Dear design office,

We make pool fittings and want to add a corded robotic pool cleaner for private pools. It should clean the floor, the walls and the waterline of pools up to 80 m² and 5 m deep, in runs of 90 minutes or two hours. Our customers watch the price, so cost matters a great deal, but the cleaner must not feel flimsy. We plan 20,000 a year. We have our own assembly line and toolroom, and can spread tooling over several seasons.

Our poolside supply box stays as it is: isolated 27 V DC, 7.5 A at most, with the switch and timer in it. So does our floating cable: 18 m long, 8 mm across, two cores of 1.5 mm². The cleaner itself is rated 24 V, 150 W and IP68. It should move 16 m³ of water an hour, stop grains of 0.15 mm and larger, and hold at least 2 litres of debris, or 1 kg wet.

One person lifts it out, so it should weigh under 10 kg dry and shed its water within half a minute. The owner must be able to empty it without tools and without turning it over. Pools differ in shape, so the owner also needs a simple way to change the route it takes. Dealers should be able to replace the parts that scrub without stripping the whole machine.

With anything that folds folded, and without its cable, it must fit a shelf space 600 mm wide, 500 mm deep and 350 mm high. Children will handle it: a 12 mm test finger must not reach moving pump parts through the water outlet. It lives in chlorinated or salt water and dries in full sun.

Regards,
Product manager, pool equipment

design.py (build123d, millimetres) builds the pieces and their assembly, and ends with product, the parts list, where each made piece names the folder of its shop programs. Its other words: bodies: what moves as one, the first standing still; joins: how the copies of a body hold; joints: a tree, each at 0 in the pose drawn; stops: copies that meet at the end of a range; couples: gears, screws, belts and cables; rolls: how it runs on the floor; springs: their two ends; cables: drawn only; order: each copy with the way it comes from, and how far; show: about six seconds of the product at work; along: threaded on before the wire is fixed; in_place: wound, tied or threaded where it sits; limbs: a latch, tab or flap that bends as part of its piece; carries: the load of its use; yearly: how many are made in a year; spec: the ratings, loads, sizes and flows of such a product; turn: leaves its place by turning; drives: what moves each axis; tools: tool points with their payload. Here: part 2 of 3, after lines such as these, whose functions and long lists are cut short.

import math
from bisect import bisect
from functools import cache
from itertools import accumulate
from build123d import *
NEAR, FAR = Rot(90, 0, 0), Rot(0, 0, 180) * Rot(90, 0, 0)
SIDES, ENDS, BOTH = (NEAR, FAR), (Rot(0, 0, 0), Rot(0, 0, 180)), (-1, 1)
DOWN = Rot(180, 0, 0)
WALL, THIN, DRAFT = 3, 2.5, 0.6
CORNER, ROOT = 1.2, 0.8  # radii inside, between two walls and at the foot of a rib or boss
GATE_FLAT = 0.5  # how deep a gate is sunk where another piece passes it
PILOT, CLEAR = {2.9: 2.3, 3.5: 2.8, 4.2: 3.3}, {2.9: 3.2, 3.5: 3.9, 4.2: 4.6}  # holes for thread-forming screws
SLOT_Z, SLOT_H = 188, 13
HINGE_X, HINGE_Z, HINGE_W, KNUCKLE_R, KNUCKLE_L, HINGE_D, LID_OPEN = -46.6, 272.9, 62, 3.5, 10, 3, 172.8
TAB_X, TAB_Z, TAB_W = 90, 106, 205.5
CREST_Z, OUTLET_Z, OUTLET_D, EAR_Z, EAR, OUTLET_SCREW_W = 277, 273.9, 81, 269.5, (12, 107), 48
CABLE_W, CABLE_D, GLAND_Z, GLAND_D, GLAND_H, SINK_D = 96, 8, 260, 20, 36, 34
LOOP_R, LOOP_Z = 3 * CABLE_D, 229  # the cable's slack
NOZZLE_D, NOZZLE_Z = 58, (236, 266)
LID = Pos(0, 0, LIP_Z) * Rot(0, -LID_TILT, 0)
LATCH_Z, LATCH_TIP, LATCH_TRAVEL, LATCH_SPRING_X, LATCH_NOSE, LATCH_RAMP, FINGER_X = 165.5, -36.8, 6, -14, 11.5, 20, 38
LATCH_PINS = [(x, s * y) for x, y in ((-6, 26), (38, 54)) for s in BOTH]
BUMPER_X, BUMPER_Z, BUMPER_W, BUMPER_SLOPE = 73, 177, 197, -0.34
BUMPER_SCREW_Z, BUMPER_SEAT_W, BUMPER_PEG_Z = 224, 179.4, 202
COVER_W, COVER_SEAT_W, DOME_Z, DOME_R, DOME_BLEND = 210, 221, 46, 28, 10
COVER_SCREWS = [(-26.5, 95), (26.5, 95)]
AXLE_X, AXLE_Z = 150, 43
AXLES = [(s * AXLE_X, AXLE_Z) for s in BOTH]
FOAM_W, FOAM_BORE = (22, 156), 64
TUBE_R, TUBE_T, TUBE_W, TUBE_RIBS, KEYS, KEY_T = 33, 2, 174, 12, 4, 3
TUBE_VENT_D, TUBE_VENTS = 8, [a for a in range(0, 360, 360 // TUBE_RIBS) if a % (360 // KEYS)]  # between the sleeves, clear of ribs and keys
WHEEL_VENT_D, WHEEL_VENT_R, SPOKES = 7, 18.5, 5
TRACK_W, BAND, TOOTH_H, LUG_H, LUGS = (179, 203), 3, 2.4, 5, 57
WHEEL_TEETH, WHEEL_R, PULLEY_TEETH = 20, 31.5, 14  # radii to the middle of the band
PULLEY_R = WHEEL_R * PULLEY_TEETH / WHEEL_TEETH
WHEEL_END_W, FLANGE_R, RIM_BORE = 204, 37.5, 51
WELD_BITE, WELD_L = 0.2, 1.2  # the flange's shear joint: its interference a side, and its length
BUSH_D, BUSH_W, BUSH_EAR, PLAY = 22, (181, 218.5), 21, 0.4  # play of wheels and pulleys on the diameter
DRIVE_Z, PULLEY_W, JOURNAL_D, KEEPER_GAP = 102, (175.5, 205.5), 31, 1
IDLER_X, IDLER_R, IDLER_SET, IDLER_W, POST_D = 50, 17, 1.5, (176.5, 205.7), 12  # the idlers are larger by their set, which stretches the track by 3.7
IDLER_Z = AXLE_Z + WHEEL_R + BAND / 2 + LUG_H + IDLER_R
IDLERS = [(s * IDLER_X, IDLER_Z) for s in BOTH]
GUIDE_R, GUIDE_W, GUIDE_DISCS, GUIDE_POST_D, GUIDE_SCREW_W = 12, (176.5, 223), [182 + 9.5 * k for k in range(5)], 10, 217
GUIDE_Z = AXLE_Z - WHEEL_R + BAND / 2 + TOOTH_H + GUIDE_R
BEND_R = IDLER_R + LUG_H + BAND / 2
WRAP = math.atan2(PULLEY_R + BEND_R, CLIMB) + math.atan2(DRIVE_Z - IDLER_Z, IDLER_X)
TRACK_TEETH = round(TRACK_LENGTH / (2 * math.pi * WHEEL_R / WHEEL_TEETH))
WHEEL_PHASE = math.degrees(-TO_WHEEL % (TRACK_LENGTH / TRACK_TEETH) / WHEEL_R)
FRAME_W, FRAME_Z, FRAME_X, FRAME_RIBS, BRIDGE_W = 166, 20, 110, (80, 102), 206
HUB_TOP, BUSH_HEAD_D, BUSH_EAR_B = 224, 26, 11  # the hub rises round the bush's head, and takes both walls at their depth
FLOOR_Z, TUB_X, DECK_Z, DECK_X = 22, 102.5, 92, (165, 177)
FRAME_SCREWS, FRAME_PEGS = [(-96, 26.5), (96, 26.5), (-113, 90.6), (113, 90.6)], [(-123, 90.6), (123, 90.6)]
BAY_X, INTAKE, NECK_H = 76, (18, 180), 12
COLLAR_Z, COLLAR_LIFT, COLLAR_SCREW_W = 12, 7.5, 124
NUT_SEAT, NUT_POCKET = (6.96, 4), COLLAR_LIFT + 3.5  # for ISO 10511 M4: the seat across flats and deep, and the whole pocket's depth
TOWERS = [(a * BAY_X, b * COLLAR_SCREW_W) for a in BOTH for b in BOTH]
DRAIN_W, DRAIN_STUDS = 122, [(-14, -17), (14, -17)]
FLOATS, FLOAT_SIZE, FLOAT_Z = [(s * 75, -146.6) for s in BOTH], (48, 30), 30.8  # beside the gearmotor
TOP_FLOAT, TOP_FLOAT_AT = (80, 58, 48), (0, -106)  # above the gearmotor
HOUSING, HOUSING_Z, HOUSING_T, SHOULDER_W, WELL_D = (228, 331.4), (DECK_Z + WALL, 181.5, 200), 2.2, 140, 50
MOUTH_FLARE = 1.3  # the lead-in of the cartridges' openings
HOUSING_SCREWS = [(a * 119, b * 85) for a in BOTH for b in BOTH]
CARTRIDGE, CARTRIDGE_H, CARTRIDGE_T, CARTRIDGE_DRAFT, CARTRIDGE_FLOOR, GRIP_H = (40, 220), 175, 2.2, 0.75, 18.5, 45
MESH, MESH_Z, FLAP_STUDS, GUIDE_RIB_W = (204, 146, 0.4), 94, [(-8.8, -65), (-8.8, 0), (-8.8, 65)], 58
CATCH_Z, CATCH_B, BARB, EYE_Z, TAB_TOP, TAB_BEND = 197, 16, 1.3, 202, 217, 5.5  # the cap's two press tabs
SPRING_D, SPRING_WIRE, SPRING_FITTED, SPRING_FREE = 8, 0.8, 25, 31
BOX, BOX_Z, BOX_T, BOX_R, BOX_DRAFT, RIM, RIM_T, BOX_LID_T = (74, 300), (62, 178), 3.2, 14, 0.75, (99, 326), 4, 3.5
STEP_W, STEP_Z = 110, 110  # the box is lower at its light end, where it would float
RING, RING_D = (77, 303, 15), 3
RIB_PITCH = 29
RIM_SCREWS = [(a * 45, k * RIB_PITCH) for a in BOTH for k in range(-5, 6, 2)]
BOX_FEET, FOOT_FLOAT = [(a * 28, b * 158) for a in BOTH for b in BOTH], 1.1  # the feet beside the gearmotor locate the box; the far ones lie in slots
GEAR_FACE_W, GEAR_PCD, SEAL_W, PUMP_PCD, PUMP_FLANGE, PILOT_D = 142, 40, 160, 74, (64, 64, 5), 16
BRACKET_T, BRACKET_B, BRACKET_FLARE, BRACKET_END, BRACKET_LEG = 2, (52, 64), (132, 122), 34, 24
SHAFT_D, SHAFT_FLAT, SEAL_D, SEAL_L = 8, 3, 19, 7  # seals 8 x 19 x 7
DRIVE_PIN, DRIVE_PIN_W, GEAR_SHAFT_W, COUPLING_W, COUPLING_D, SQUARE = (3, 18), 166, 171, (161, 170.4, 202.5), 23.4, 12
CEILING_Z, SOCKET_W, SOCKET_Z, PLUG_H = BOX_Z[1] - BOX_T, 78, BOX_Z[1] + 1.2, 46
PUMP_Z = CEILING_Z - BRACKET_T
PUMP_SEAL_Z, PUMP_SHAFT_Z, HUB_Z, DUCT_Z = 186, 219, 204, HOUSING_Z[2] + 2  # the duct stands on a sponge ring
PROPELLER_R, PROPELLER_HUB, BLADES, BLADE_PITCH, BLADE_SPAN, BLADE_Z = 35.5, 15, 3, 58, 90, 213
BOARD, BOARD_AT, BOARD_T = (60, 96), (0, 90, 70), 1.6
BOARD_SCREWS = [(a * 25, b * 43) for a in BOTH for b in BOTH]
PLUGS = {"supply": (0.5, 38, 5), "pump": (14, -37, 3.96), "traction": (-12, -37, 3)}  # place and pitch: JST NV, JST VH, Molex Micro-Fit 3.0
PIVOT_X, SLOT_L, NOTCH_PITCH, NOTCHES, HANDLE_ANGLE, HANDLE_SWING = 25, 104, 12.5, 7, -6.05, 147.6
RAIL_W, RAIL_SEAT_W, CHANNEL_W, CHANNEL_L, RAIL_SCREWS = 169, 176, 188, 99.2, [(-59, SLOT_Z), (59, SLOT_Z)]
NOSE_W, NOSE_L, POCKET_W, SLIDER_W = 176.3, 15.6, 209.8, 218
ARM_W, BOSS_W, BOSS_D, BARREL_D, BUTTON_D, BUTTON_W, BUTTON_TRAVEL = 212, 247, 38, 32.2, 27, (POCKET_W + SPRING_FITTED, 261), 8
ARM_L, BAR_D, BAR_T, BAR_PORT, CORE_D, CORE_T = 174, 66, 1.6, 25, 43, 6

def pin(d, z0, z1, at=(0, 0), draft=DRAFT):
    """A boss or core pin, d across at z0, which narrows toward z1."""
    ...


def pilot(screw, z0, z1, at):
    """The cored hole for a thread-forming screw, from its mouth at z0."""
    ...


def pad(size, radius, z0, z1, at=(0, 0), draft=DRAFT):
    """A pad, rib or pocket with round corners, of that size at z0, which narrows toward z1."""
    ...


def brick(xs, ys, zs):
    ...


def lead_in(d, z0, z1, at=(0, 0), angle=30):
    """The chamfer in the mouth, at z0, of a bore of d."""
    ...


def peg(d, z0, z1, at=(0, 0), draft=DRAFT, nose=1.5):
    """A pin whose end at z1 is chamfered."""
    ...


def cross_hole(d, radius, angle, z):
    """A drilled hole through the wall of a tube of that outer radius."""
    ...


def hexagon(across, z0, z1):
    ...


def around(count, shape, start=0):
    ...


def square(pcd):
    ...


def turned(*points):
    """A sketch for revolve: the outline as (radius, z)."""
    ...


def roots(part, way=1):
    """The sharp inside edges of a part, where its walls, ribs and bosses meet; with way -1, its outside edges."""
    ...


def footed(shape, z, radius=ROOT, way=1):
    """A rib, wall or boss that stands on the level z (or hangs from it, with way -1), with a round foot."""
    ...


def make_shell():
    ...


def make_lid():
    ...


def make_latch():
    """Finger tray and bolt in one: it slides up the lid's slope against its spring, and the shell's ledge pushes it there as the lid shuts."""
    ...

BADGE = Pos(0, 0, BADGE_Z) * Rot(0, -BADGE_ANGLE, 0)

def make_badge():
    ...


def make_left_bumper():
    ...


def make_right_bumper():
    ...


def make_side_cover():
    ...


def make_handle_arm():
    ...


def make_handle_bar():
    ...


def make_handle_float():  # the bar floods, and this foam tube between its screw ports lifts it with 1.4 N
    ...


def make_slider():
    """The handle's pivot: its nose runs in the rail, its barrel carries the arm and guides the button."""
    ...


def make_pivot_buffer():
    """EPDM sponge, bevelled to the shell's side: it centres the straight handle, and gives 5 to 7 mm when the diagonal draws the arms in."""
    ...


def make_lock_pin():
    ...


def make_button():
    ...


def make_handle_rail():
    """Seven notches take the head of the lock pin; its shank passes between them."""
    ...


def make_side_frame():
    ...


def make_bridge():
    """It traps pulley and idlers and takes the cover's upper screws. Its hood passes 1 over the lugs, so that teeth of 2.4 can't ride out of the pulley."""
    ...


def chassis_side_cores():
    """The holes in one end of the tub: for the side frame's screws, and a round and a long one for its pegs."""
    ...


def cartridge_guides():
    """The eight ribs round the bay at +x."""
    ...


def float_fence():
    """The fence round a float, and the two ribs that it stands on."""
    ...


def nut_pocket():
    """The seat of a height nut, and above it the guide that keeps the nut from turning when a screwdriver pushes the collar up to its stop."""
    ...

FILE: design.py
@cache
def make_chassis():
    floor, deck, lean = FLOOR_Z + WALL, DECK_Z + WALL, 2
    seat = COLLAR_Z + THIN + SPRING_FITTED
    with BuildPart() as tub:
        with BuildSketch(Plane.XZ):
            for less, mode in ((0, Mode.ADD), (WALL, Mode.SUBTRACT)):
                x, z = TUB_X - less, FLOOR_Z + less
                trough = Face(Wire.make_polygon([(-x, z), (x, z), (x + lean, deck), (-x - lean, deck)]))
                add(trough.fillet_2d(5 - less, trough.vertices().sort_by(Axis.Y)[:2]), mode=mode)
        extrude(amount=FRAME_W, both=True)
        # decks over the rollers, up to the shell's lip
        with BuildSketch(Plane.XY.offset(DECK_Z)):
            with BuildLine():
                Polyline((DECK_X[0], 198), (144, 198), (140, FRAME_W), (TUB_X + 1, FRAME_W), (TUB_X + 1, -FRAME_W), (140, -FRAME_W), (144, -198), (DECK_X[0], -198))
                ThreePointArc((DECK_X[0], -198), (DECK_X[1], 0), (DECK_X[0], 198))
            make_face()
            mirror(about=Plane.YZ)
        extrude(amount=WALL)
        fillet(roots(tub.part).filter_by(Axis.Y), WALL / 2)
        fillet(tub.edges().filter_by(Axis.Y).group_by(Axis.Z)[-1], 1.5 * WALL)
        add([footed(pad((40, 2.2), 0, deck, deck + 8, (a * 146, y)), deck) for a in BOTH for y in (-120, -40, 40, 120)])
        add([Pos(*at) * float_fence() for at in FLOATS])
        # intake necks with a lead-in, cartridge guides, spring towers, feet with a spigot for the motor box, bosses for the filter housing and the side frames
        neck, foot = (INTAKE[0] + 5, INTAKE[1] + 5), BOX_Z[0] - BOX_LID_T
        add([footed(shape, floor) for shape in (
            *[pad(neck, 7, floor, floor + NECK_H, (a * BAY_X, 0)) & pad([v + 8 for v in neck], 11, floor, floor + NECK_H, (a * BAY_X, 0), 25) for a in BOTH],
            *[end * rib for end in ENDS for rib in cartridge_guides()], *[pin(14.6, floor, seat + THIN + NUT_POCKET, at) for at in TOWERS],
            *[pin(10.4, floor, foot, at) + peg(7.4, foot, foot + 1.8, at, nose=0.8) for at in BOX_FEET])])
        add([*[footed(pin(8.8, DECK_Z, DECK_Z - 10.5, at), DECK_Z, way=-1) for at in HOUSING_SCREWS],
             *[side * brick((x - 4.3, x + 4.3), (z, DECK_Z), (FRAME_W - 17, FRAME_W)) for side in SIDES for x, z in FRAME_SCREWS[2:]],
             *[side * pin(8.6, FRAME_W, FRAME_W - 17, at, 0) for side in SIDES for at in FRAME_SCREWS],
             *[side * (brick((x - 4, x + 4), (z, DECK_Z), (FRAME_W - 7, FRAME_W)) + pin(8, FRAME_W, FRAME_W - 7, (x, z), 0)) for side in SIDES for x, z in FRAME_PEGS]])
        cuts = [pad(INTAKE, 4.5, floor + NECK_H, FLOOR_Z - 1, (a * BAY_X, 0), -0.5) for a in BOTH]
        cuts += [pilot(4.2, deck + 1, DECK_Z - 8.6, at) for at in HOUSING_SCREWS]
        for at in TOWERS:
            cuts += [pin(SPRING_D + 1.2, FLOOR_Z, seat, at), pin(4.5, seat, seat + THIN, at, 0),
                     Pos(*at, seat + THIN) * nut_pocket()]
        for at in BOX_FEET:
            cuts += [pilot(4.2, BOX_Z[0], floor + 19, at), pin(6, FLOOR_Z, floor + 16.5, at)]
        for end in ENDS:
            cuts += [end * pad((9, 20), 3, FLOOR_Z, floor, (x, DRAIN_W + 2), 0) for x in (-13, 0, 13)]
            cuts += [end * pin(4, FLOOR_Z, floor, (x, DRAIN_W + y), 0) for x, y in DRAIN_STUDS]
        cuts += [side * hole for side in SIDES for hole in chassis_side_cores()]
        add(cuts, mode=Mode.SUBTRACT)
    return tub.part


@cache
def make_intake_collar():
    """Springs hold it down on two screws, which set the suction height."""
    with BuildPart() as collar:
        with BuildSketch():
            RectangleRounded(INTAKE[0] + 14, 2 * COLLAR_SCREW_W + 18, 12)
            with Locations((0, COLLAR_SCREW_W), (0, -COLLAR_SCREW_W)):
                Circle(2.2, mode=Mode.SUBTRACT)
        extrude(amount=THIN)
        add(pad((INTAKE[0] - 0.2, INTAKE[1] - 0.2), 4.4, THIN, 17.5, draft=0.5))
        add(pad((INTAKE[0] - 3.8, INTAKE[1] - 3.8), 2.6, -1, 18, draft=0.5), mode=Mode.SUBTRACT)
    return collar.part


def flap(size, at, studs, grip):
    """A rubber flap with barbed studs that are pushed through a wall."""
    with BuildPart() as rubber:
        with BuildSketch():
            with Locations(at):
                RectangleRounded(*size, 4)
        extrude(amount=-1.5)
        stud = Solid.revolve(turned((0, 0), (1.95, 0), (1.95, grip), (2.5, grip), (2.5, grip + 0.6), (1.2, grip + 3.5), (0, grip + 3.5)), 360, Axis.Z)
        add([Pos(*place) * stud for place in studs])
    return rubber.part


@cache
def make_drain_flap():
    return flap((44, 40), (0, -3), DRAIN_STUDS, WALL)


@cache
def make_inlet_flap():
    return flap((28, INTAKE[1] + 6), (0, 0), FLAP_STUDS, CARTRIDGE_T)


# The floats are rigid foam of 200 kg/m3. With rollers, handle bar and cartridges flooded, the robot weighs 2.3 N under water;
# the floats and the motor box's step offset the gearmotor, so that this weight acts in the middle.
@cache
def make_float():
    with BuildPart() as block:
        Box(*FLOAT_SIZE, HOUSING_Z[1] - HOUSING_T - FLOAT_Z, align=(Align.CENTER, Align.CENTER, Align.MIN))
    return block.part


@cache
def make_top_float():  # it rights the robot as it sinks
    with BuildPart() as block:
        Box(*TOP_FLOAT, align=(Align.CENTER, Align.CENTER, Align.MIN))
    return block.part


def mesh_places():
    """Where the two mesh panels lie, flush with the inside of the cartridge's long walls."""
    return [end * Pos(CARTRIDGE[0] / 2 - CARTRIDGE_T, 0, 0) * Rot(0, CARTRIDGE_DRAFT, 0) * Location(Plane.YZ) * Pos(0, MESH_Z) for end in ENDS]


def cartridge_windows():
    """What the side core at +x forms: eight windows up to the mesh."""
    return [mesh_places()[0] * pad((44, 66), 4, MESH[2], 50, (y, z), -1) for y in (-75, -25, 25, 75) for z in (-36, 36)]


MOUTH_W = CARTRIDGE[1] / 2 - CARTRIDGE_T + CARTRIDGE_H * math.tan(math.radians(CARTRIDGE_DRAFT))  # the inside of the cartridge's rim, at its ends


def cartridge_eye():
    """What the side core at +y forms: the window that a barb of the cap catches in."""
    return FAR * pad((CATCH_B + 1, 6.4), 0, MOUTH_W - 0.1, MOUTH_W + 30, (0, CATCH_Z - 3), -DRAFT)


def cartridge_body(less=0, z0=0, z1=CARTRIDGE_H):
    more = 2 * (z0 * math.tan(math.radians(CARTRIDGE_DRAFT)) - less)
    return pad((CARTRIDGE[0] + more, CARTRIDGE[1] + more), 5 + more / 2, z0, z1, draft=-CARTRIDGE_DRAFT)


@cache
def make_filter_mesh():  # polyester, 100 micron
    with BuildPart() as mesh:
        with BuildSketch():
            RectangleRounded(*MESH[:2], 3)
        extrude(amount=MESH[2])
    return mesh.part


@cache
def make_cartridge():
    """Its floor is flat, so that it rinses clean; the socket for the intake's neck hangs below it, inside a skirt that the tub's ribs guide."""
    t, floor = CARTRIDGE_T, CARTRIDGE_FLOOR
    socket = (INTAKE[0] + 5.6, INTAKE[1] + 5.6)
    with BuildPart() as frame:
        add(cartridge_body() & pad([v - 2.4 for v in CARTRIDGE], 3.8, 0, CARTRIDGE_H, draft=-20))
        add([cartridge_body(t, floor, CARTRIDGE_H + 1), pad([v - 2 * t + 0.2 for v in CARTRIDGE], 3, 0, floor - t)], mode=Mode.SUBTRACT)
        add(pad([v + 2 * t for v in socket], 7.3 + t, floor - t, 0))
        add([end * pad((CATCH_B + 10, t), 0, CARTRIDGE_H, EYE_Z, (0, MOUTH_W + t / 2), 0.5) for end in ENDS])
        add([pad(socket, 7.3, 0, floor - t), pad([v + 2.8 for v in socket], 8.7, 0, 3.2, draft=25), pad((15, INTAKE[1] - 6), 3, floor - t, floor, (2.7, 0), 0),
             *[pin(4, floor - t, floor, at, 0) for at in FLAP_STUDS]], mode=Mode.SUBTRACT)
        add([place * make_filter_mesh() for place in mesh_places()] + [end * w for end in ENDS for w in (*cartridge_windows(), cartridge_eye())], mode=Mode.SUBTRACT)
    return frame.part


def grip_window():
    return Rot(0, 90, 0) * pad((22, 48), 6, -2, 30, (-CARTRIDGE_H - GRIP_H + 21, 0), -DRAFT)


def barb_taper():
    """A barb and the land below it narrow upward, since the mould's halves shut along their sides."""
    return pad((CATCH_B - 0.4, 18), 0, CARTRIDGE_H, CATCH_Z + 1, (0, MOUTH_W), 3.5)


@cache
def make_cartridge_cap():
    """Two tabs stand inside the cartridge's eyes. Their square barbs carry it; a thumb's 4 N on each tab frees them."""
    top, t, face = CARTRIDGE_H, CARTRIDGE_T, MOUTH_W - 0.15
    with BuildSketch(Plane.YZ.offset(-CATCH_B / 2)) as barb:
        Polygon((face - 1, top + t), (face, top + t), (face + 0.14, CATCH_Z - 5), (MOUTH_W + BARB + 0.2, CATCH_Z - 0.7), (MOUTH_W + BARB + 0.2, CATCH_Z), (face - 1, CATCH_Z), align=None)
    with BuildPart() as cap:
        add([cartridge_body(0, top, top + t), cartridge_body(t + 0.15, top - 10, top) & pad([v - 2.2 for v in CARTRIDGE], 3, top - 10, top, draft=-20)])
        add([pad([v - 4.1 for v in CARTRIDGE], 3, top - 10, top), *[end * brick((-CATCH_B / 2 - 5.4, CATCH_B / 2 + 5.4), (face, face + 5), (top, top + t)) for end in ENDS],
             *[pin(4, top, top + t, (0, k * 20), 0) for k in (-4, -2, 2, 4)]], mode=Mode.SUBTRACT)  # the holes let the air out
        add([end * pad((CATCH_B, t), 0, top + t, TAB_TOP, (0, face - t / 2), 0.5) for end in ENDS])
        add([end * (Solid.extrude(barb.sketch.face(), (CATCH_B, 0, 0)) & barb_taper()) for end in ENDS])
        add([pad((3.4, 62), 0, top + t, top + GRIP_H), *[pad((14, 2.6), 0, top + t, top + 36, (0, s * 30)) for s in BOTH]])  # grip, which the shut lid holds down
        add(grip_window(), mode=Mode.SUBTRACT)
    return cap.part


def housing_body(less=0):
    """The filter housing as one solid, or the room in it; its shoulders clear the lock pins and hold the floats down."""
    low, shoulder, top = HOUSING_Z
    steps = [pad((300, 100), 0, shoulder - less, top + 1, (0, s * (SHOULDER_W + 50 - less)), -1) for s in BOTH]
    return pad((HOUSING[0] - 2 * less, HOUSING[1] - 2 * less), 5 - less, low, top - less, draft=1) - steps


def housing_openings(more=0):
    """The two openings that the cartridges' tops fill, with so much wall round them."""
    return [Pos(s * BAY_X, 0, FLOOR_Z + WALL) * cartridge_body(-0.35 - more, CARTRIDGE_H - 9, CARTRIDGE_H) for s in BOTH]


def shaft_notch(more=0):
    return pad((COUPLING_D + 4 + 2 * more, 14), 0, DECK_Z, DRIVE_Z + COUPLING_D / 2 + 1.2 + more, (0, -FRAME_W), 5)


def housing_mouths():
    """The lead-ins of the two openings; they also clear the gate's vestige on a cartridge's rim."""
    gap = 0.35 + CARTRIDGE_H * math.tan(math.radians(CARTRIDGE_DRAFT)) + MOUTH_FLARE
    return [pad([v + 2 * gap for v in CARTRIDGE], 5 + gap, HOUSING_Z[2], HOUSING_Z[2] - 4.5, (s * BAY_X, 0), 20) for s in BOTH]


@cache
def make_filter_housing():
    """It closes the tub, so that the pump draws through the intakes and cartridges and not through the shell's gaps."""
    (low, _, top), t, foot = HOUSING_Z, HOUSING_T, BOX_Z[1] + 0.2
    with BuildPart() as housing:
        add([housing_body(), pad((HOUSING[0] + 20, HOUSING[1] - 12), 3, low, low + t), pin(OUTLET_D + 3.2, top, top + 8)])
        add(housing_body(t), mode=Mode.SUBTRACT)
        add([*housing_openings(t), pin(WELL_D + 2 * t, top - t, foot, (0, SOCKET_W), 1), pad((t, 60), 0, top - t, foot, (0, -SOCKET_W - 18))])
        add([pad((14.4, 2.6), 0, top - t, low + 1, (a * (BAY_X + 29.8), b * GUIDE_RIB_W), 0.5) & housing_body(1) for a in BOTH for b in BOTH])  # they keep the cartridges off the decks
        add(pad([v + 2 * t for v in TOP_FLOAT[:2]], t, top, top + 24, TOP_FLOAT_AT, 0.5) - pad([v - 0.6 for v in TOP_FLOAT[:2]], 0, top, top + 25, TOP_FLOAT_AT, -0.8))
        add([*housing_openings(), *housing_mouths(), shaft_notch(), pin(OUTLET_D - 1.4, top, top + 9, draft=-DRAFT), pin(OUTLET_D - 6, top - t, top, draft=0),
             pin(WELL_D, top, foot + t, (0, SOCKET_W), 1), pin(23.8, foot, foot + t, (0, SOCKET_W), 0),
             *[pin(CLEAR[4.2], low, low + t, at, 0) for at in HOUSING_SCREWS]], mode=Mode.SUBTRACT)
    return housing.part


def track_line():
    """The middle of the track's band, clockwise from the top of the pulley."""
    way = Vector(math.sin(WRAP), math.cos(WRAP))
    half_way = Vector(math.sin(WRAP / 2), math.cos(WRAP / 2))
    pulley, idler = Vector(0, DRIVE_Z), Vector(IDLER_X, IDLER_Z)
    half = [(pulley + Vector(0, PULLEY_R), pulley + half_way * PULLEY_R, pulley + way * PULLEY_R), (pulley + way * PULLEY_R, idler - way * BEND_R),
            (idler - way * BEND_R, idler - half_way * BEND_R, idler - Vector(0, BEND_R)), (idler - Vector(0, BEND_R), Vector(AXLE_X, AXLE_Z + WHEEL_R)),
            (Vector(AXLE_X, AXLE_Z + WHEEL_R), Vector(AXLE_X + WHEEL_R, AXLE_Z), Vector(AXLE_X, AXLE_Z - WHEEL_R)),
            (Vector(AXLE_X, AXLE_Z - WHEEL_R), Vector(0, AXLE_Z - WHEEL_R))]
    spans = half + [[Vector(-p.X, p.Y) for p in span[::-1]] for span in half[::-1]]
    return [Edge.make_three_point_arc(*span) if len(span) == 3 else Edge.make_line(*span) for span in spans]


def along_track(count):
    edges = track_line()
    marks = [0, *accumulate(e.length for e in edges)]
    for i in range(count):
        k = bisect(marks, s := i * marks[-1] / count) - 1
        t = (s - marks[k]) / edges[k].length
        yield Pos(edges[k] @ t) * Rot(0, 0, math.degrees(math.atan2((edges[k] % t).Y, (edges[k] % t).X)))


@cache
def make_track():
    line, half = Wire(track_line()), BAND / 2
    with BuildPart() as track:
        with BuildSketch(Plane.XY.offset(TRACK_W[0])):
            add(Face(line.offset_2d(half)))
            add(Face(line.offset_2d(-half)), mode=Mode.SUBTRACT)
            with Locations(*along_track(TRACK_TEETH)):
                Polygon((-2.4, -1), (-1.4, -half - TOOTH_H), (1.4, -half - TOOTH_H), (2.4, -1), align=None)
            with Locations(*along_track(LUGS)):
                Polygon((-4.6, 0.6), (4.6, 0.6), (3, half + LUG_H), (-3, half + LUG_H), align=None)
        extrude(amount=TRACK_W[1] - TRACK_W[0])
    return track.part


def toothed(radius, teeth, z0, z1):
    """A rim for the track's inner teeth, with a groove at +y."""
    land = radius - BAND / 2
    wires = [Wire.make_polygon([(-2.9 - m, land + 0.6, z), (-1.7 - m, land - TOOTH_H - 0.2 - m, z), (1.7 + m, land - TOOTH_H - 0.2 - m, z), (2.9 + m, land + 0.6, z)])
             for z, m in ((z0, 0), (z1, 0.3))]
    return pin(2 * land, z0, z1, draft=0.5) - around(teeth, Solid.make_loft(wires, ruled=True))


def wheel_bore():
    return pin(BUSH_D + PLAY, BUSH_W[1], TUBE_W + WALL)


@cache
def make_wheel():
    """It slips into the tube, drives it by four keys, and is kept in by the side frame. Water passes through it into the tube."""
    face, bore, tip = TUBE_W + WALL, TUBE_R - TUBE_T, TUBE_W - 20
    with BuildPart() as wheel:
        with BuildSketch(Plane.XY.offset(TUBE_W)):
            Circle(FLANGE_R - 1)
            with PolarLocations(32.8, 10, 9):
                RectangleRounded(2.6, 6, 0.8, mode=Mode.SUBTRACT)
        extrude(amount=WALL)
        add(peg(2 * bore - 0.6, TUBE_W, tip, nose=2.6))
        fillet(roots(wheel.part), 0.5)  # it clears the tube's end
        add(toothed(WHEEL_R, WHEEL_TEETH, face, WHEEL_END_W))
        add([pin(RIM_BORE - 0.5, WHEEL_END_W, face, draft=1), pin(2 * bore - 5.4, tip, TUBE_W)], mode=Mode.SUBTRACT)
        add([pin(BUSH_D + 5, face, WHEEL_END_W), *around(SPOKES, pad((14, 2), 0, face, WHEEL_END_W - 6, (19, 0)), 90)])
        add(wheel_bore(), mode=Mode.SUBTRACT)
        fillet(roots(wheel.part), ROOT)
        add([pin(RIM_BORE, WHEEL_END_W, WHEEL_END_W - 2.9, draft=0) - pin(RIM_BORE - 4, WHEEL_END_W, face, draft=0),
             *around(KEYS, pad((10, KEY_T + 0.3), 0, TUBE_W, tip - 1, (bore, 0), -DRAFT) + pad((10, KEY_T), 0, tip + 4, tip - 1, (bore, 0), -25))], mode=Mode.SUBTRACT)
        add([lead_in(BUSH_D, WHEEL_END_W, WHEEL_END_W - 1), pin(12, TUBE_W, face, draft=0),
             *around(SPOKES, pin(WHEEL_VENT_D, TUBE_W, face, (WHEEL_VENT_R, 0), 0), 54)], mode=Mode.SUBTRACT)
    return wheel.part


@cache
def make_wheel_flange():
    """The spigot's tip finds the wheel's rim, and the band at its root is welded into it."""
    z, r, band, bore = WHEEL_END_W, RIM_BORE / 2 - 0.35, RIM_BORE / 2 + WELD_BITE, BUSH_D / 2 + 0.6
    with BuildPart() as flange:
        revolve(turned((bore, z), (r - 2, z), (r - 1.9, z - 2.8), (r - 0.4, z - 2.8), (r, z - 2.4), (r, z - WELD_L - 0.3), (band, z - WELD_L), (band, z),
                       (FLANGE_R - 2, z), (FLANGE_R, z + 0.8), (FLANGE_R, z + WALL - 0.8), (FLANGE_R - 0.8, z + WALL), (bore + 0.8, z + WALL), (bore, z + WALL / 2)), Axis.Z)
        add(around(SPOKES, pin(WHEEL_VENT_D, z, z + WALL, (WHEEL_VENT_R, 0), 0), 54), mode=Mode.SUBTRACT)
    return flange.part


@cache
def make_wheel_bush():  # polyethylene, which takes up no water
    """The wheel's axle: it is pushed in from outside and screwed on by its ear, so that a roller comes out with the side frames in place."""
    tip, seat = BUSH_W
    with BuildPart() as bush:
        with BuildSketch(Plane.XY.offset(seat)):
            Circle(BUSH_HEAD_D / 2)
            with Locations((-BUSH_EAR / 2, 0)):
                SlotCenterToCenter(BUSH_EAR, BUSH_EAR_B)
            with Locations((-BUSH_EAR, 0)):
                Circle(CLEAR[3.5] / 2, mode=Mode.SUBTRACT)
        extrude(amount=COVER_SEAT_W - seat)
        add(peg(BUSH_D, seat, tip, nose=3))
        add(pin(BUSH_D - 5.6, tip, seat), mode=Mode.SUBTRACT)
        add(pin(8, seat, seat - 12))
        add(pilot(3.5, COVER_SEAT_W + 1, seat - 10, (0, 0)), mode=Mode.SUBTRACT)
    return bush.part


def tube_section():
    with BuildSketch() as section:
        Circle(TUBE_R)
        Circle(TUBE_R - TUBE_T, mode=Mode.SUBTRACT)
        with PolarLocations(TUBE_R, TUBE_RIBS, 15):
            Rectangle(3, 2)
        with PolarLocations(TUBE_R - TUBE_T - 0.8, KEYS):
            Rectangle(3, KEY_T)
    return section.sketch


@cache
def make_roller_tube():
    with BuildPart() as tube:
        extrude(tube_section(), amount=TUBE_W, both=True)
        add([cross_hole(TUBE_VENT_D, TUBE_R, angle, 0) for angle in TUBE_VENTS], mode=Mode.SUBTRACT)
    return tube.part


@cache
def make_foam_sleeve():  # PVA foam
    with BuildPart() as sleeve:
        with BuildSketch():
            Circle(AXLE_Z)
            Circle(FOAM_BORE / 2, mode=Mode.SUBTRACT)
        extrude(amount=FOAM_W[1] - FOAM_W[0])
    return sleeve.part


def d_shape(d, flat, z0, z1, draft=0):
    """A shaft or bore with a flat at +y."""
    lean = abs(z1 - z0) * math.tan(math.radians(draft))
    side = Face(Wire.make_polygon([(-d, flat, z0), (-d, flat - lean, z1), (-d, d, z1), (-d, d, z0)]))
    return pin(d, z0, z1, draft=draft) - Solid.extrude(side, (2 * d, 0, 0))


@cache
def make_pulley():
    """A toothed cup that runs on the side frame's journal; the drive shaft's square lies in its socket with 0.5 of play."""
    low, top = PULLEY_W
    floor = top - THIN
    with BuildPart() as pulley:
        add([pin(2 * PULLEY_R + 6, low, low + THIN, draft=0), toothed(PULLEY_R, PULLEY_TEETH, low + THIN, top)])
        add([pin(JOURNAL_D + PLAY, FRAME_W + WALL, floor), lead_in(JOURNAL_D, low, low + 1.2)], mode=Mode.SUBTRACT)
        add(pad((SQUARE + 5, SQUARE + 5), 4, floor, floor - 12))
        add([pad((SQUARE + 0.5, SQUARE + 0.5), 1.5, floor, floor - 13, draft=-DRAFT), pad((SQUARE + 0.2, SQUARE + 0.2), 1.2, floor - 10, floor - 13, draft=-25)], mode=Mode.SUBTRACT)
        fillet(roots(pulley.part), ROOT)
    return pulley.part


@cache
def make_idler():
    low, top = IDLER_W
    mid, bore, r = (low + top) / 2, POST_D / 2 + 0.2, IDLER_R + IDLER_SET
    half = [(bore + 0.13, top - 1), (bore + 0.8, top), (bore + 2.2, top), (bore + 2.5, mid + 1.2), (r - 2.9, mid + 1.2), (r - 2.6, top - 0.5), (r - 1.9, top - 0.5), (r - 0.12, top - 4.5)]
    with BuildPart() as idler:
        revolve(turned((bore, mid), *half, (r, mid), *[(x, 2 * mid - z) for x, z in half[::-1]]), Axis.Z)
        fillet(roots(idler.part), CORNER)
    return idler.part


def guide_bore():
    seat = GUIDE_SCREW_W - 0.3
    return pin(GUIDE_POST_D + 0.55, GUIDE_W[0], seat, draft=0.5) + pin(12.8, seat, GUIDE_W[1], draft=-1)


@cache
def make_guide_wheel():
    """Its discs ride on the track's lower run and show in the cover's notch."""
    hub = GUIDE_POST_D / 2 + 3.2
    with BuildPart() as wheel:
        with BuildSketch(Plane.XZ):
            Polygon((0, GUIDE_W[0]), (hub, GUIDE_W[0]), (hub, GUIDE_W[1]), (0, GUIDE_W[1]), align=None)
            for z in GUIDE_DISCS:
                Polygon((hub - 1, z - 2.2), (GUIDE_R, z - 1.2), (GUIDE_R, z + 1.2), (hub - 1, z + 2.2), align=None)
        revolve(axis=Axis.Z)
        add(guide_bore(), mode=Mode.SUBTRACT)
    return wheel.part


@cache
def make_drive_shaft():
    """A floating coupling: its slot takes the gearmotor's cross pin and its square the pulley."""
    start, neck, end = COUPLING_W
    pin_d, pin_l = DRIVE_PIN
    with BuildPart() as shaft:
        add([pad((COUPLING_D, pin_d + 5.6), 3, start, neck), pad((SQUARE, SQUARE), 2, end - 1.5, start, draft=-DRAFT), pad((SQUARE, SQUARE), 2, end - 1.5, end, draft=25)])
        add([pin(SHAFT_D + 0.7, start, end + 1), lead_in(SHAFT_D + 0.6, start, start + 1.2), pad((pin_l + 0.8, pin_d + 0.5), 0, start, DRIVE_PIN_W + 2),
             pad((pin_l + 1.8, pin_d + 1.5), 0, start, start + 1.2, draft=28)], mode=Mode.SUBTRACT)
    return shaft.part


def box_step(less=0):
    return pad((200, 200), 0, STEP_Z - less, BOX_Z[1] + 1, (0, STEP_W - less + 100), -BOX_DRAFT)


def box_body(less=0):
    """The motor box as one solid, or the room in it; its corners have half a wall's radius inside, and one wall more outside."""
    with BuildPart() as body:
        add(pad((BOX[0] - 2 * less, BOX[1] - 2 * less), BOX_R - less, BOX_Z[1] - less, BOX_Z[0], draft=-BOX_DRAFT) - box_step(less))
        fillet(roots(body.part), BOX_T / 2 + less)
        fillet([edge for edge in roots(body.part, -1) if edge.center().Z > BOX_Z[0] + 1], 1.5 * BOX_T - less)
    return body.part


def seal_bore(top, at=(0, 0)):
    """The seat of a shaft seal and, formed by the same pin, the bore for its motor's pilot."""
    return pin(SEAL_D - 0.05, top, top - SEAL_L, at, 0) + lead_in(SEAL_D - 0.05, top, top - 1, at) + pin(PILOT_D + 0.1, top, top - 15, at, 0)


def foot_hole(d, z0, z1, at, draft=0):
    """A hole for a foot of the motor box: round beside the gearmotor, and long at the far end, where the two mouldings' lengths differ."""
    return pin(d, z0, z1, at, draft) if at[1] < 0 else pad((d, d + 2 * FOOT_FLOAT), d / 2 - 0.2, z0, z1, at, draft)


def ring_line(z):
    face = Face.make_rect(*RING[:2], Plane((0, 0, z)))
    return face.fillet_2d(RING[2], face.vertices()).outer_wire()


@cache
def make_motor_box():
    """Only the two shafts and the socket pass through it: the motors hang from four blind bosses."""
    low, top = BOX_Z
    ribs = [(k + 0.5) * RIB_PITCH for k in range(-5, 5)]
    with BuildPart() as box:
        add([box_body(), pad(RIM, 10, low, low + RIM_T), pin(SEAL_D + 6, top, PUMP_SEAL_Z), NEAR * pin(SEAL_D + 6, BOX[1] / 2 - 1, SEAL_W, (0, DRIVE_Z))])
        add([pin(9.2, top, top + 13, at) for at in square(PUMP_PCD)])
        add([pad((RIM[0] - 3.2, BOX_T), 0, low + RIM_T, (top if y < STEP_W else STEP_Z) - 8, (0, y), 0.5) for y in ribs])  # against 1 bar of water; they also guide the cartridges
        fillet(roots(box.part), CORNER)
        add([pin(7.6, low + RIM_T, low + 13, at) for at in RIM_SCREWS])
        fillet(roots(box.part), 0.5)
        add(box_body(BOX_T), mode=Mode.SUBTRACT)
        groove = pad((RING[0] + 3.9, RING[1] + 3.9), RING[2] + 1.95, low, low + 2.3, draft=0) - pad((RING[0] - 3.9, RING[1] - 3.9), RING[2] - 1.95, low, low + 2.3, draft=0)
        add([groove.fillet(0.5, groove.edges().group_by(Axis.Z)[-1]), NEAR * seal_bore(SEAL_W, (0, DRIVE_Z)), seal_bore(PUMP_SEAL_Z), pin(16.3, CEILING_Z, top, (0, SOCKET_W), 0),
             *[pin(PILOT[4.2] + 0.3, CEILING_Z, top + 10.2, at) for at in square(PUMP_PCD)],
             *[pilot(3.5, low, low + 11, at) for at in RIM_SCREWS], *[foot_hole(CLEAR[4.2], low, low + RIM_T, at) for at in BOX_FEET]], mode=Mode.SUBTRACT)
    return box.part


@cache
def make_motor_bracket():
    """It carries the gearmotor, and lies on heat paste between the pump motor and the box's wet roof, over which it spreads the heat of both."""
    t, (narrow, wide), outer = BRACKET_T, BRACKET_B, -GEAR_FACE_W - BRACKET_T
    with BuildPart() as bracket:
        with BuildSketch(Plane.YZ) as angle:
            Polygon((outer, DRIVE_Z - BRACKET_LEG), (outer + t, DRIVE_Z - BRACKET_LEG), (outer + t, PUMP_Z), (-BRACKET_FLARE[0], PUMP_Z), (-BRACKET_FLARE[0], CEILING_Z),
                    (outer, CEILING_Z), align=None)
            for corner, radius in (((outer + t, PUMP_Z), t), ((outer, CEILING_Z), 2 * t)):
                fillet(angle.vertices().sort_by_distance(corner)[0], radius)
        extrude(amount=narrow / 2, both=True)
        fillet(bracket.edges().filter_by(Axis.Y).group_by(Axis.Z)[0], 4)
        with BuildSketch(Plane.XY.offset(PUMP_Z)) as plate:
            half = [(narrow / 2, -BRACKET_FLARE[0]), (wide / 2, -BRACKET_FLARE[1]), (wide / 2, BRACKET_END)]
            Polygon(*half, *[(-x, y) for x, y in half[::-1]], align=None)
            fillet(plate.vertices().group_by(Axis.Y)[-1], 4)
            Circle(PILOT_D / 2 + 1, mode=Mode.SUBTRACT)
            with Locations(*square(PUMP_PCD)):
                Circle(2.6, mode=Mode.SUBTRACT)
        extrude(amount=t)
        add([NEAR * pin(d, GEAR_FACE_W, -outer, (x, DRIVE_Z + z), 0) for d, (x, z) in [(PILOT_D + 0.5, (0, 0)), *[(4.5, at) for at in square(GEAR_PCD)]]], mode=Mode.SUBTRACT)
    return bracket.part

@cache
def make_box_lid():
    top = BOX_Z[0]
    posts = [(BOARD_AT[0] + x, BOARD_AT[1] + y) for x, y in BOARD_SCREWS]
    with BuildPart() as lid:
        add([pad(RIM, 10, top, top - BOX_LID_T), pad((BOX[0] - 3.8, BOX[1] - 3.8), BOX_R - 1.9, top, top + 5, draft=2)])
        add(pad((BOX[0] - 8.6, BOX[1] - 8.6), BOX_R - 4.3, top, top + 6, draft=-1), mode=Mode.SUBTRACT)
        add([*[pin(6.6, top, BOARD_AT[2], at) for at in posts], *[pad((BOX[0] - 7, 2.2), 0, top, top + 4, (0, y)) for y in (-114.5, -55.5, 0, 36, 90)],
             pad((20, 2.4), 0, top, DRIVE_Z - 26.3, (0, -55.5))])  # the last props the gearmotor in a knock
        add([*[pin(PILOT[2.9] + 0.1, BOARD_AT[2], top - 0.8, at, 0) for at in posts], *[pin(CLEAR[3.5], top - BOX_LID_T, top, at, 0) for at in RIM_SCREWS],
             *[foot_hole(CLEAR[4.2], top - BOX_LID_T, top, at) for at in BOX_FEET]], mode=Mode.SUBTRACT)
        # seats for the spigots of the feet: the far ones run out through the edge
        add([pin(7.8, top - BOX_LID_T, top - BOX_LID_T + 2, (x, y)) if y < 0 else pad((7.8, 20), 3.7, top - BOX_LID_T, top - BOX_LID_T + 2, (x, y + 6 - FOOT_FLOAT))
             for x, y in BOX_FEET], mode=Mode.SUBTRACT)
    return lid.part


@cache
def make_control_board():
    with BuildPart() as board:
        with BuildSketch():
            Rectangle(*BOARD)
            with Locations(*BOARD_SCREWS):
                Circle(CLEAR[2.9] / 2, mode=Mode.SUBTRACT)
        extrude(amount=BOARD_T)
    return board.part


def blade_height(angle):
    return BLADE_Z - BLADE_PITCH * angle / 360


def under_blade():
    """The wedge between a blade's middle and the foot of the hub; its rim leans, and a ramp leads down from its high end."""
    def section(angle, top):
        return Rot(0, 0, angle) * turned((5, HUB_Z - 1), (PROPELLER_R + 8, HUB_Z - 1), (PROPELLER_R + 6, top), (5, top)).outer_wire()

    angles = [(BLADE_SPAN + 4) * (k / 8 - 0.5) for k in range(9)]
    wedge = [section(a, blade_height(a)) for a in angles]
    return Solid.make_loft(wedge) + Solid.make_loft([section(angles[0] - 10, HUB_Z - 0.5), wedge[0]], ruled=True)


@cache
def make_propeller():
    """At 2800 rpm and 56% slip the blades move 1.19 m/s through 3780 mm2: 16 m3/h."""
    sections = []
    for k, (reach, t) in enumerate([(0.86, 0.6), (0.98, 1), (1, 1.2), (1, 1.3), (1, 1.2), (0.98, 1), (0.86, 0.6)]):
        angle = BLADE_SPAN * (k / 6 - 0.5)
        z, root = blade_height(angle), PROPELLER_HUB / 2 - 1
        sections.append(Rot(0, 0, angle) * turned((root, z - 1.5 * t), (reach * PROPELLER_R, z - 0.8 * t), (reach * PROPELLER_R, z + 0.8 * t), (root, z + 1.5 * t)).outer_wire())
    with BuildPart() as propeller:
        add(pin(PROPELLER_HUB, HUB_Z, PUMP_SHAFT_Z + WALL, draft=1))
        add(around(BLADES, pin(PROPELLER_HUB + 0.2, HUB_Z, PUMP_SHAFT_Z + WALL, draft=-1) & under_blade()))  # draft for the lower half of the mould
        add(around(BLADES, Solid.make_loft(sections)))
        add([d_shape(SHAFT_D + 0.02, SHAFT_FLAT + 0.01, PUMP_SHAFT_Z, HUB_Z - 1, -DRAFT), pin(4.3, PUMP_SHAFT_Z, PUMP_SHAFT_Z + WALL, draft=0)], mode=Mode.SUBTRACT)
    return propeller.part


@cache
def make_outlet_duct():
    """Its nozzle and grille leave 1950 mm2: 16 m3/h leave at 2.3 m/s, and press the robot on the wall with 10 N."""
    top, bore, r, (start, end) = OUTLET_Z, OUTLET_D / 2 - 3, NOZZLE_D / 2, NOZZLE_Z
    with BuildPart() as duct:
        with BuildSketch(Plane.XY.offset(EAR_Z)):
            SlotOverall(EAR[1], EAR[0], rotation=90)
            Rectangle(2 * EAR[0], EAR[1] - 2 * GATE_FLAT, mode=Mode.INTERSECT)  # flats keep the gate's vestige off the shell
            with Locations((0, OUTLET_SCREW_W), (0, -OUTLET_SCREW_W)):
                Circle(CLEAR[3.5] / 2, mode=Mode.SUBTRACT)
        extrude(amount=THIN)
        add([pin(OUTLET_D - 0.4, EAR_Z + THIN / 2, z) for z in (top, DUCT_Z)])
        revolve(turned((0, DUCT_Z), (bore, DUCT_Z), (bore - 0.6, start), (r + 0.1, end), (r, top), (0, top)), Axis.Z, mode=Mode.SUBTRACT)
        revolve(turned((bore - 1.7, start + 15), (bore - 0.4, start + 15), (bore - 0.1, top + 1), (r + THIN - 0.15, top + 1), (r + THIN, end)), Axis.Z, mode=Mode.SUBTRACT)
        # grille: no gap takes a finger
        add([*[pin(d + 2.2, top, top - 6, draft=2) - pin(d - 2.2, top, top - 6, draft=-2) for d in (12, 35)], *around(8, pad((r - 4.5, 2.2), 0, top, top - 6, (r / 2 + 3.5, 0), 2))])
    return duct.part


@cache
def make_spring():
    with BuildPart() as spring:
        revolve(turned((SPRING_D / 2 - SPRING_WIRE, 0), (SPRING_D / 2, 0), (SPRING_D / 2, SPRING_FITTED), (SPRING_D / 2 - SPRING_WIRE, SPRING_FITTED)), Axis.Z)
    return spring.part


# Bought parts
@cache
def ring(bore, outside, width):
    with BuildPart() as part:
        revolve(turned((bore / 2, 0), (outside / 2, 0), (outside / 2, width), (bore / 2, width)), Axis.Z)
    return part.part


@cache
def pan_screw(d, length, head, high, point):
    with BuildPart() as screw:
        revolve(turned((0, -length), (0.1 * d if point > 1 else 0.38 * d, -length), (d / 2, point - length), (d / 2, 0), (head / 2, 0), (head / 2, 0.55 * high),
                       (0.33 * head, high), (0, high)), Axis.Z)
        add(around(4, brick((0, 0.24 * head), (-0.06 * head, 0.06 * head), (0.5 * high, high))), mode=Mode.SUBTRACT)
    return screw.part


def tapping(d, length):
    return pan_screw(d, length, 1.9 * d, 0.83 * d, 0.8 * d)


def m4_screw(length):
    return pan_screw(4, length, 8, 3.1, 0.5)


def make_lock_nut():
    with BuildPart() as nut:
        add([hexagon(7, 0, 3.2), pin(6.6, 3.2, 5, draft=0)])
        add(pin(4, 0, 5, draft=0), mode=Mode.SUBTRACT)
    return nut.part


def grooved_pin(d, length):
    with BuildPart() as dowel:
        Cylinder(d / 2, length, align=(Align.CENTER, Align.CENTER, Align.MIN))
        chamfer(dowel.edges().filter_by(GeomType.CIRCLE), 0.4)
    return dowel.part


def make_box_ring():
    """The round cord, drawn into the groove's floor and the lid by as much as they squeeze it: 23%."""
    with BuildPart() as cord:
        with BuildSketch(Plane.XZ):
            with Locations((RING[0] / 2, 1.15)):
                Circle(RING_D / 2)
        sweep(path=ring_line(1.15))
    return cord.part


def make_shaft_seal():
    r, out = SHAFT_D / 2, SEAL_D / 2 + 0.15  # its rubber jacket is sold 0.3 over the bore
    with BuildPart() as seal:
        revolve(turned((r, 0), (out, 0), (out, SEAL_L), (out - 1.4, SEAL_L), (out - 1.4, 2), (r + 2, 2), (r + 2, SEAL_L - 1), (r, SEAL_L - 1)), Axis.Z)
    return seal.part


def motor(outline, pilot_h):
    """A motor's case behind its face at z = 0, with a pilot round its shaft and two tabs for its leads."""
    back, r = outline[-1][1], PILOT_D / 2
    with BuildPart() as case:
        revolve(turned((SHAFT_D / 2 + 0.05, -20), (SHAFT_D / 2 + 0.05, pilot_h), (r - 0.8, pilot_h), (r, pilot_h - 0.8), (r, 0), *outline, (0, back), (0, -20)), Axis.Z)
        add([brick((s * 12 - 2.4, s * 12 + 2.4), (-0.4, 0.4), (back - 5, back)) for s in BOTH])
    return case.part


GEARMOTOR_L, PUMP_MOTOR_L = 100, 92


def make_gearmotor():
    with BuildPart() as case:
        add(motor([(26, 0), (26, -36), (25, -36), (25, -39), (26, -39), (26, 3 - GEARMOTOR_L), (23, -GEARMOTOR_L)], 10))
        add([pin(4, 0, -8, at, 0) for at in square(GEAR_PCD)], mode=Mode.SUBTRACT)
    return case.part


def make_pump_motor():
    with BuildPart() as case:
        with BuildSketch():
            RectangleRounded(*PUMP_FLANGE[:2], 5)
            Circle(20, mode=Mode.SUBTRACT)
            with Locations(*square(PUMP_PCD)):
                Circle(CLEAR[4.2] / 2, mode=Mode.SUBTRACT)
        extrude(amount=-PUMP_FLANGE[2])
        add(motor([(31.5, 0), (31.5, 12 - PUMP_MOTOR_L), (30.5, 12 - PUMP_MOTOR_L), (30.5, 3 - PUMP_MOTOR_L), (27, -PUMP_MOTOR_L)], 6))
    return case.part


def make_gearmotor_output():
    with BuildPart() as shaft:
        add(peg(SHAFT_D, -19.9, GEAR_SHAFT_W - GEAR_FACE_W, draft=0))
        add(Pos(0, 0, DRIVE_PIN_W - GEAR_FACE_W) * Rot(0, 90, 0) * pin(DRIVE_PIN[0], -5, 5, draft=0), mode=Mode.SUBTRACT)
    return shaft.part


def make_pump_rotor():
    flat, end = HUB_Z - 1 - PUMP_Z, PUMP_SHAFT_Z - PUMP_Z
    with BuildPart() as shaft:
        add(peg(SHAFT_D, -19.9, end, draft=0))
        add([pad((2 * SHAFT_D, 2), 0, flat, end, (0, SHAFT_FLAT + 1), 0), pin(4, end, end - 10, draft=0)], mode=Mode.SUBTRACT)
    return shaft.part


def make_socket():
    with BuildPart() as socket:
        revolve(turned((0, -16), (5, -16), (5, -12), (8, -12), (8, 0), (11.5, 0), (11.5, 3), (6, 3), (6, 14), (0, 14)), Axis.Z)
    return socket.part


def panel_nut(d, across):
    with BuildPart() as nut:
        add(hexagon(across, 0, 5))
        add(pin(d, 0, 5, draft=0), mode=Mode.SUBTRACT)
    return nut.part


def make_plug():
    """It passes through the gland's hole and nut, so that the cable is changed through the lid."""
    with BuildPart() as plug:
        revolve(turned((0, 14), (6, 14), (6, 5), (8, 5), (8, 20), (7.5, 21), (7.5, 38), (5.5, PLUG_H), (0, PLUG_H)), Axis.Z)
    return plug.part


def make_cable_gland():
    """Above its sealing nut two screws draw a saddle onto the cable; the mouth is flared against kinks."""
    r, saddle = GLAND_D / 2, GLAND_H - 10
    with BuildPart() as gland:
        revolve(turned((0, -9), (r, -9), (r, 8), (12, 8), (12, 20), (9, 23), (9, GLAND_H - 1), (8, GLAND_H), (0, GLAND_H)), Axis.Z)
        add([hexagon(24, 0, 5), hexagon(24, 8, 17), pad((10, 30), 2, saddle - 1, saddle + 7, draft=0)])
        add([Pos(5, s * 11.5, saddle + 3) * Rot(0, 90, 0) * pin(5.6, 0, 2, draft=20) for s in BOTH])
        add([pin(CABLE_D, -9, GLAND_H, draft=0), lead_in(CABLE_D, GLAND_H, GLAND_H - 4, angle=35)], mode=Mode.SUBTRACT)
    return gland.part


def make_desiccant():
    with BuildPart() as sachet:
        Box(40, 56, 12, align=(Align.CENTER, Align.CENTER, Align.MIN))
        fillet(sachet.edges(), 3)
    return sachet.part


# Places
HANDLE = Pos(PIVOT_X, 0, SLOT_Z) * Rot(0, -HANDLE_ANGLE, 0)
PIVOTS = [Pos(PIVOT_X, 0, SLOT_Z) * side for side in SIDES]
ARMS = [HANDLE * Rot(90, 0, 0), HANDLE * Rot(-90, 0, 0)]
ROLLERS = [Pos(x, 0, z) * Rot(0, math.copysign(WHEEL_PHASE, x), 0) for x, z in AXLES]
DRIVES = [side * Pos(0, DRIVE_Z) for side in SIDES]
LIDS = [end * LID for end in ENDS]
BAYS = [end * Pos(-BAY_X, 0, FLOOR_Z + WALL) for end in ENDS]
SPRINGS = [*[pivot * Pos(0, 0, POCKET_W) for pivot in PIVOTS], *[lid * Pos(LATCH_SPRING_X, 0, LATCH_Z + THIN + SPRING_D / 2) * Rot(0, 90, 0) for lid in LIDS],
           *[Pos(*at, COLLAR_Z + THIN) for at in TOWERS]]

if __name__ == "__main__":
    assembly = Compound(children=[
        Pos() * make_chassis(),  # Chassis-1
        *[side * make_side_frame() for side in SIDES],  # Side frame
        *[side * Pos(*at, FRAME_W + WALL) * tapping(4.2, 16) for side in SIDES for at in FRAME_SCREWS],  # Frame screw
        *[Pos(s * BAY_X, 0, COLLAR_Z) * make_intake_collar() for s in BOTH],  # Intake collar
        *[Pos(*at, COLLAR_Z) * DOWN * m4_screw(40) for at in TOWERS],  # Height screw
        *[Pos(*at, COLLAR_Z + 2 * THIN + SPRING_FITTED) * make_lock_nut() for at in TOWERS],  # Height nut
        *[place * make_spring() for place in SPRINGS],  # Spring
        *[end * Pos(0, DRAIN_W, FLOOR_Z) * make_drain_flap() for end in ENDS],  # Drain flap
        *[Pos(*at, FLOAT_Z) * make_float() for at in FLOATS],  # Float
        Pos(*TOP_FLOAT_AT, HOUSING_Z[2]) * make_top_float(),  # Top float-1
        Pos() * make_motor_box(),  # Motor box-1
        Pos() * make_box_lid(),  # Box lid-1
        Pos(0, 0, BOX_Z[0]) * make_box_ring(),  # Box ring-1
        *[Pos(*at, BOX_Z[0] - BOX_LID_T) * DOWN * tapping(3.5, 13) for at in RIM_SCREWS],  # Rim screw
        *[Pos(*at, BOX_Z[0] + RIM_T) * tapping(4.2, 19) for at in BOX_FEET],  # Foot screw
        DRIVES[0] * Pos(0, 0, GEAR_FACE_W) * make_gearmotor(),  # Gearmotor-1
        DRIVES[0] * Pos(0, 0, GEAR_FACE_W) * make_gearmotor_output(),  # Gearmotor output-1
        Pos(0, 0, PUMP_Z) * make_pump_motor(),  # Pump motor-1
        Pos(0, 0, PUMP_Z) * make_pump_rotor(),  # Pump rotor-1
        Pos() * make_motor_bracket(),  # Motor bracket-1
        *[DRIVES[0] * Pos(*at, GEAR_FACE_W + BRACKET_T) * m4_screw(8) for at in square(GEAR_PCD)],  # Motor screw
        *[Pos(*at, PUMP_Z - PUMP_FLANGE[2]) * DOWN * tapping(4.2, 19) for at in square(PUMP_PCD)],  # Pump screw
        *[place * make_shaft_seal() for place in (DRIVES[0] * Pos(0, 0, SEAL_W - SEAL_L), Pos(0, 0, PUMP_SEAL_Z - SEAL_L))],  # Shaft seal
        Pos(*BOARD_AT) * make_control_board(),  # Control board-1
        *[Pos(*BOARD_AT) * Pos(*at, BOARD_T) * tapping(2.9, 9.5) for at in BOARD_SCREWS],  # Board screw
        Pos(0, -85, BOX_Z[0]) * make_desiccant(),  # Desiccant-1
        Pos(0, SOCKET_W, BOX_Z[1] - 0.15) * ring(16, 22.6, 1.5),  # Socket gasket-1
        Pos(0, SOCKET_W, SOCKET_Z) * make_socket(),  # Socket-1
        Pos(0, SOCKET_W, CEILING_Z - 5) * panel_nut(16, 20),  # Socket nut-1
        Pos(0, SOCKET_W, SOCKET_Z) * make_plug(),  # Plug-1
        Pos() * make_propeller(),  # Propeller-1
        Pos(0, 0, PUMP_SHAFT_Z + WALL) * m4_screw(10),  # Propeller screw-1
        DRIVES[0] * make_drive_shaft(),  # Drive shaft-1
        DRIVES[0] * Pos(-DRIVE_PIN[1] / 2, 0, DRIVE_PIN_W) * Rot(0, 90, 0) * grooved_pin(*DRIVE_PIN),  # Drive pin-1
        *[drive * make_pulley() for drive in DRIVES],  # Pulley
        *[side * Pos(*at) * make_idler() for side in SIDES for at in IDLERS],  # Idler
        *[side * make_bridge() for side in SIDES],  # Bridge
        *[side * Pos(*at, BRIDGE_W + WALL) * tapping(4.2, 16) for side in SIDES for at in IDLERS],  # Bridge screw
        *[side * Pos(0, GUIDE_Z) * make_guide_wheel() for side in SIDES],  # Guide wheel
        *[side * Pos(0, GUIDE_Z, GUIDE_SCREW_W) * ring(4.3, 12, 1) for side in SIDES],  # Guide washer
        *[side * Pos(0, GUIDE_Z, GUIDE_SCREW_W + 1) * tapping(3.5, 13) for side in SIDES],  # Guide screw
        *[side * make_track() for side in SIDES],  # Track
        *[roller * NEAR * make_roller_tube() for roller in ROLLERS],  # Roller tube
        *[roller * side * Pos(0, 0, FOAM_W[0]) * make_foam_sleeve() for roller in ROLLERS for side in SIDES],  # Foam sleeve
        *[roller * side * make_wheel() for roller in ROLLERS for side in SIDES],  # Wheel
        *[roller * side * make_wheel_flange() for roller in ROLLERS for side in SIDES],  # Wheel flange
        *[side * Pos(*at) * Rot(0, 0, turn) * make_wheel_bush() for side in SIDES for at, turn in zip(AXLES, (180, 0))],  # Wheel bush
        *[side * Pos(s * (AXLE_X - BUSH_EAR), AXLE_Z, COVER_SEAT_W) * tapping(3.5, 9.5) for side in SIDES for s in BOTH],  # Bush screw
        *[side * Pos(0, SLOT_Z) * make_handle_rail() for side in SIDES],  # Handle rail
        *[side * Pos(*at, RAIL_SEAT_W + WALL) * tapping(4.2, 13) for side in SIDES for at in RAIL_SCREWS],  # Rail screw
        Pos() * make_filter_housing(),  # Filter housing-1
        *[Pos(*at, HOUSING_Z[0] + HOUSING_T) * tapping(4.2, 13) for at in HOUSING_SCREWS],  # Housing screw
        Pos(0, 0, HOUSING_Z[2]) * ring(OUTLET_D - 5.6, OUTLET_D - 1, DUCT_Z - HOUSING_Z[2]),  # Duct ring-1
        Pos(0, SOCKET_W, BOX_Z[1] + 0.2 + HOUSING_T) * ring(22.4, 31, 1.5),  # Socket ring-1
        DRIVES[1] * Pos(0, 0, FRAME_W) * ring(0, JOURNAL_D - 4.7, 6),  # Journal stopper-1
        *[bay * make_cartridge() for bay in BAYS],  # Cartridge
        *[bay * place * make_filter_mesh() for bay in BAYS for place in mesh_places()],  # Filter mesh
        *[bay * Pos(0, 0, CARTRIDGE_FLOOR) * DOWN * make_inlet_flap() for bay in BAYS],  # Inlet flap
        *[bay * make_cartridge_cap() for bay in BAYS],  # Cartridge cap
        Pos() * make_shell(),  # Shell-1
        *[side * Pos(s * TAB_X, TAB_Z, TAB_W + WALL + 0.03) * tapping(4.2, 16) for side in SIDES for s in BOTH],  # Shell screw
        BADGE * make_badge(),  # Badge-1
        *[side * make_left_bumper() for side in SIDES],  # Left bumper
        *[side * make_right_bumper() for side in SIDES],  # Right bumper
        *[side * Pos(s * BUMPER_X, BUMPER_SCREW_Z, BUMPER_SEAT_W - THIN) * DOWN * tapping(3.5, 13) for s in BOTH for side in SIDES],  # Bumper screw
        *[lid * make_lid() for lid in LIDS],  # Lid
        *[side * Pos(s * HINGE_X, HINGE_Z, HINGE_W - KNUCKLE_L / 2) * grooved_pin(HINGE_D, 20) for side in SIDES for s in BOTH],  # Hinge pin
        *[lid * make_latch() for lid in LIDS],  # Latch
        *[lid * Pos(*at, LATCH_Z - 1) * ring(4.3, 9, 0.8) for lid in LIDS for at in LATCH_PINS],  # Latch washer
        *[lid * Pos(*at, LATCH_Z - 1) * DOWN * tapping(3.5, 9.5) for lid in LIDS for at in LATCH_PINS],  # Latch screw
        Pos() * make_outlet_duct(),  # Outlet duct-1
        *[Pos(0, s * OUTLET_SCREW_W, EAR_Z + THIN) * tapping(3.5, 13) for s in BOTH],  # Duct screw
        Pos(0, CABLE_W, GLAND_Z) * make_cable_gland(),  # Cable gland-1
        Pos(0, CABLE_W, GLAND_Z - WALL - 5) * panel_nut(GLAND_D, 26),  # Gland nut-1
        *[side * make_side_cover() for side in SIDES],  # Side cover
        *[side * Pos(*at, COVER_SEAT_W + THIN) * tapping(3.5, 13) for side in SIDES for at in COVER_SCREWS + AXLES],  # Cover screw
        *[pivot * make_slider() for pivot in PIVOTS],  # Slider
        *[pivot * make_pivot_buffer() for pivot in PIVOTS],  # Pivot buffer
        *[pivot * make_button() for pivot in PIVOTS],  # Button
        *[pivot * Pos(0, 0, NOSE_W) * DOWN * make_lock_pin() for pivot in PIVOTS],  # Lock pin
        *[arm * make_handle_arm() for arm in ARMS],  # Handle arm
        ARMS[0] * Pos(ARM_L, 0) * make_handle_bar(),  # Handle bar-1
        ARMS[0] * Pos(ARM_L, 0) * make_handle_float(),  # Handle float-1
        *[arm * Pos(ARM_L, s * BAR_PORT, ARM_W + WALL) * tapping(4.2, 19) for arm in ARMS for s in BOTH],  # Handle screw
    ])


def copies(name, *numbers):
    """copies("Wheel", 1, 2) names two copies."""
    return [f"{name}-{n}" for n in numbers]


def first(name, count):
    return copies(name, *range(1, count + 1))


def four(name, n):
    return copies(name, *range(4 * n - 3, 4 * n + 1))


def made(name, material, finish, **more):
    return {name: {"folder": name.lower().replace(" ", "_"), "material": material, "finish": finish, **more}}


def bought(what, *names, **more):
    return {name: {"bought": what, **more} for name in names}


def thread(male, d, pitch, z0, z1):
    return {"male": male, "d": d, "pitch": pitch, "from": [0, 0, z0], "to": [0, 0, z1]}


def tapped(places, top, depth):
    return [{"male": False, "d": 4, "pitch": 0.7, "from": [*at, top], "to": [*at, top - depth]} for at in places]


def put(names, way=None, travel=40):
    return {"put": [names] if isinstance(names, str) else names, **({"from": list(way), "travel": travel} if way else {})}


def group(name, *steps):
    return {"group": name, "steps": list(steps)}


def hinge(name, at, axis=(0, -1, 0), on="frame", **more):
    return {"name": name, "type": "hinge", "on": on, "moves": name, "at": list(at), "axis": list(axis), **more}


def slide(name, at, axis, span, on="frame", **more):
    return {"name": name, "type": "slide", "on": on, "moves": name, "at": list(at), "axis": list(axis), "range": span, **more}


def point(place, x=0, y=0, z=0):
    return list((place * Pos(x, y, z)).position)


def way(place, x=0, y=0, z=0):
    return list((place * Pos(x, y, z)).position - place.position)


def lead(colour, d, *route):
    return {"d": d, "finish": f"{colour} plastic", "through": [["frame", list(at), list(heading)] for at, heading in route]}


def service_loop():
    """One turn of the cable, which shifts sideways from the plug's axis to the gland's."""
    step, turns = (CABLE_W - SOCKET_W) / 4, [k * math.pi / 2 for k in range(1, 5)]
    return [((LOOP_R * (1 - math.cos(a)), SOCKET_W + k * step, LOOP_Z + LOOP_R * math.sin(a)), (math.sin(a), 0.12 * (k < 4), math.cos(a))) for k, a in enumerate(turns, 1)]


def plug_at(name, side):
    x, y, pitch = PLUGS[name]
    return BOARD_AT[0] + x + side * pitch / 2, BOARD_AT[1] + y, BOARD_AT[2] + BOARD_T


TEAL, GREY, DARK, WHITE, STEEL = "#4a9ab8 plastic", "#5c6063 plastic", "#232527 plastic", "#eeeeec plastic", "stainless steel"
UP, UNDER, OUT = (0, 0, 1), (0, 0, -1), {1: (0, -1, 0), 2: (0, 1, 0)}
END_NAMES, SIDE_NAMES = {1: "front", 2: "rear"}, {1: "near", 2: "far"}
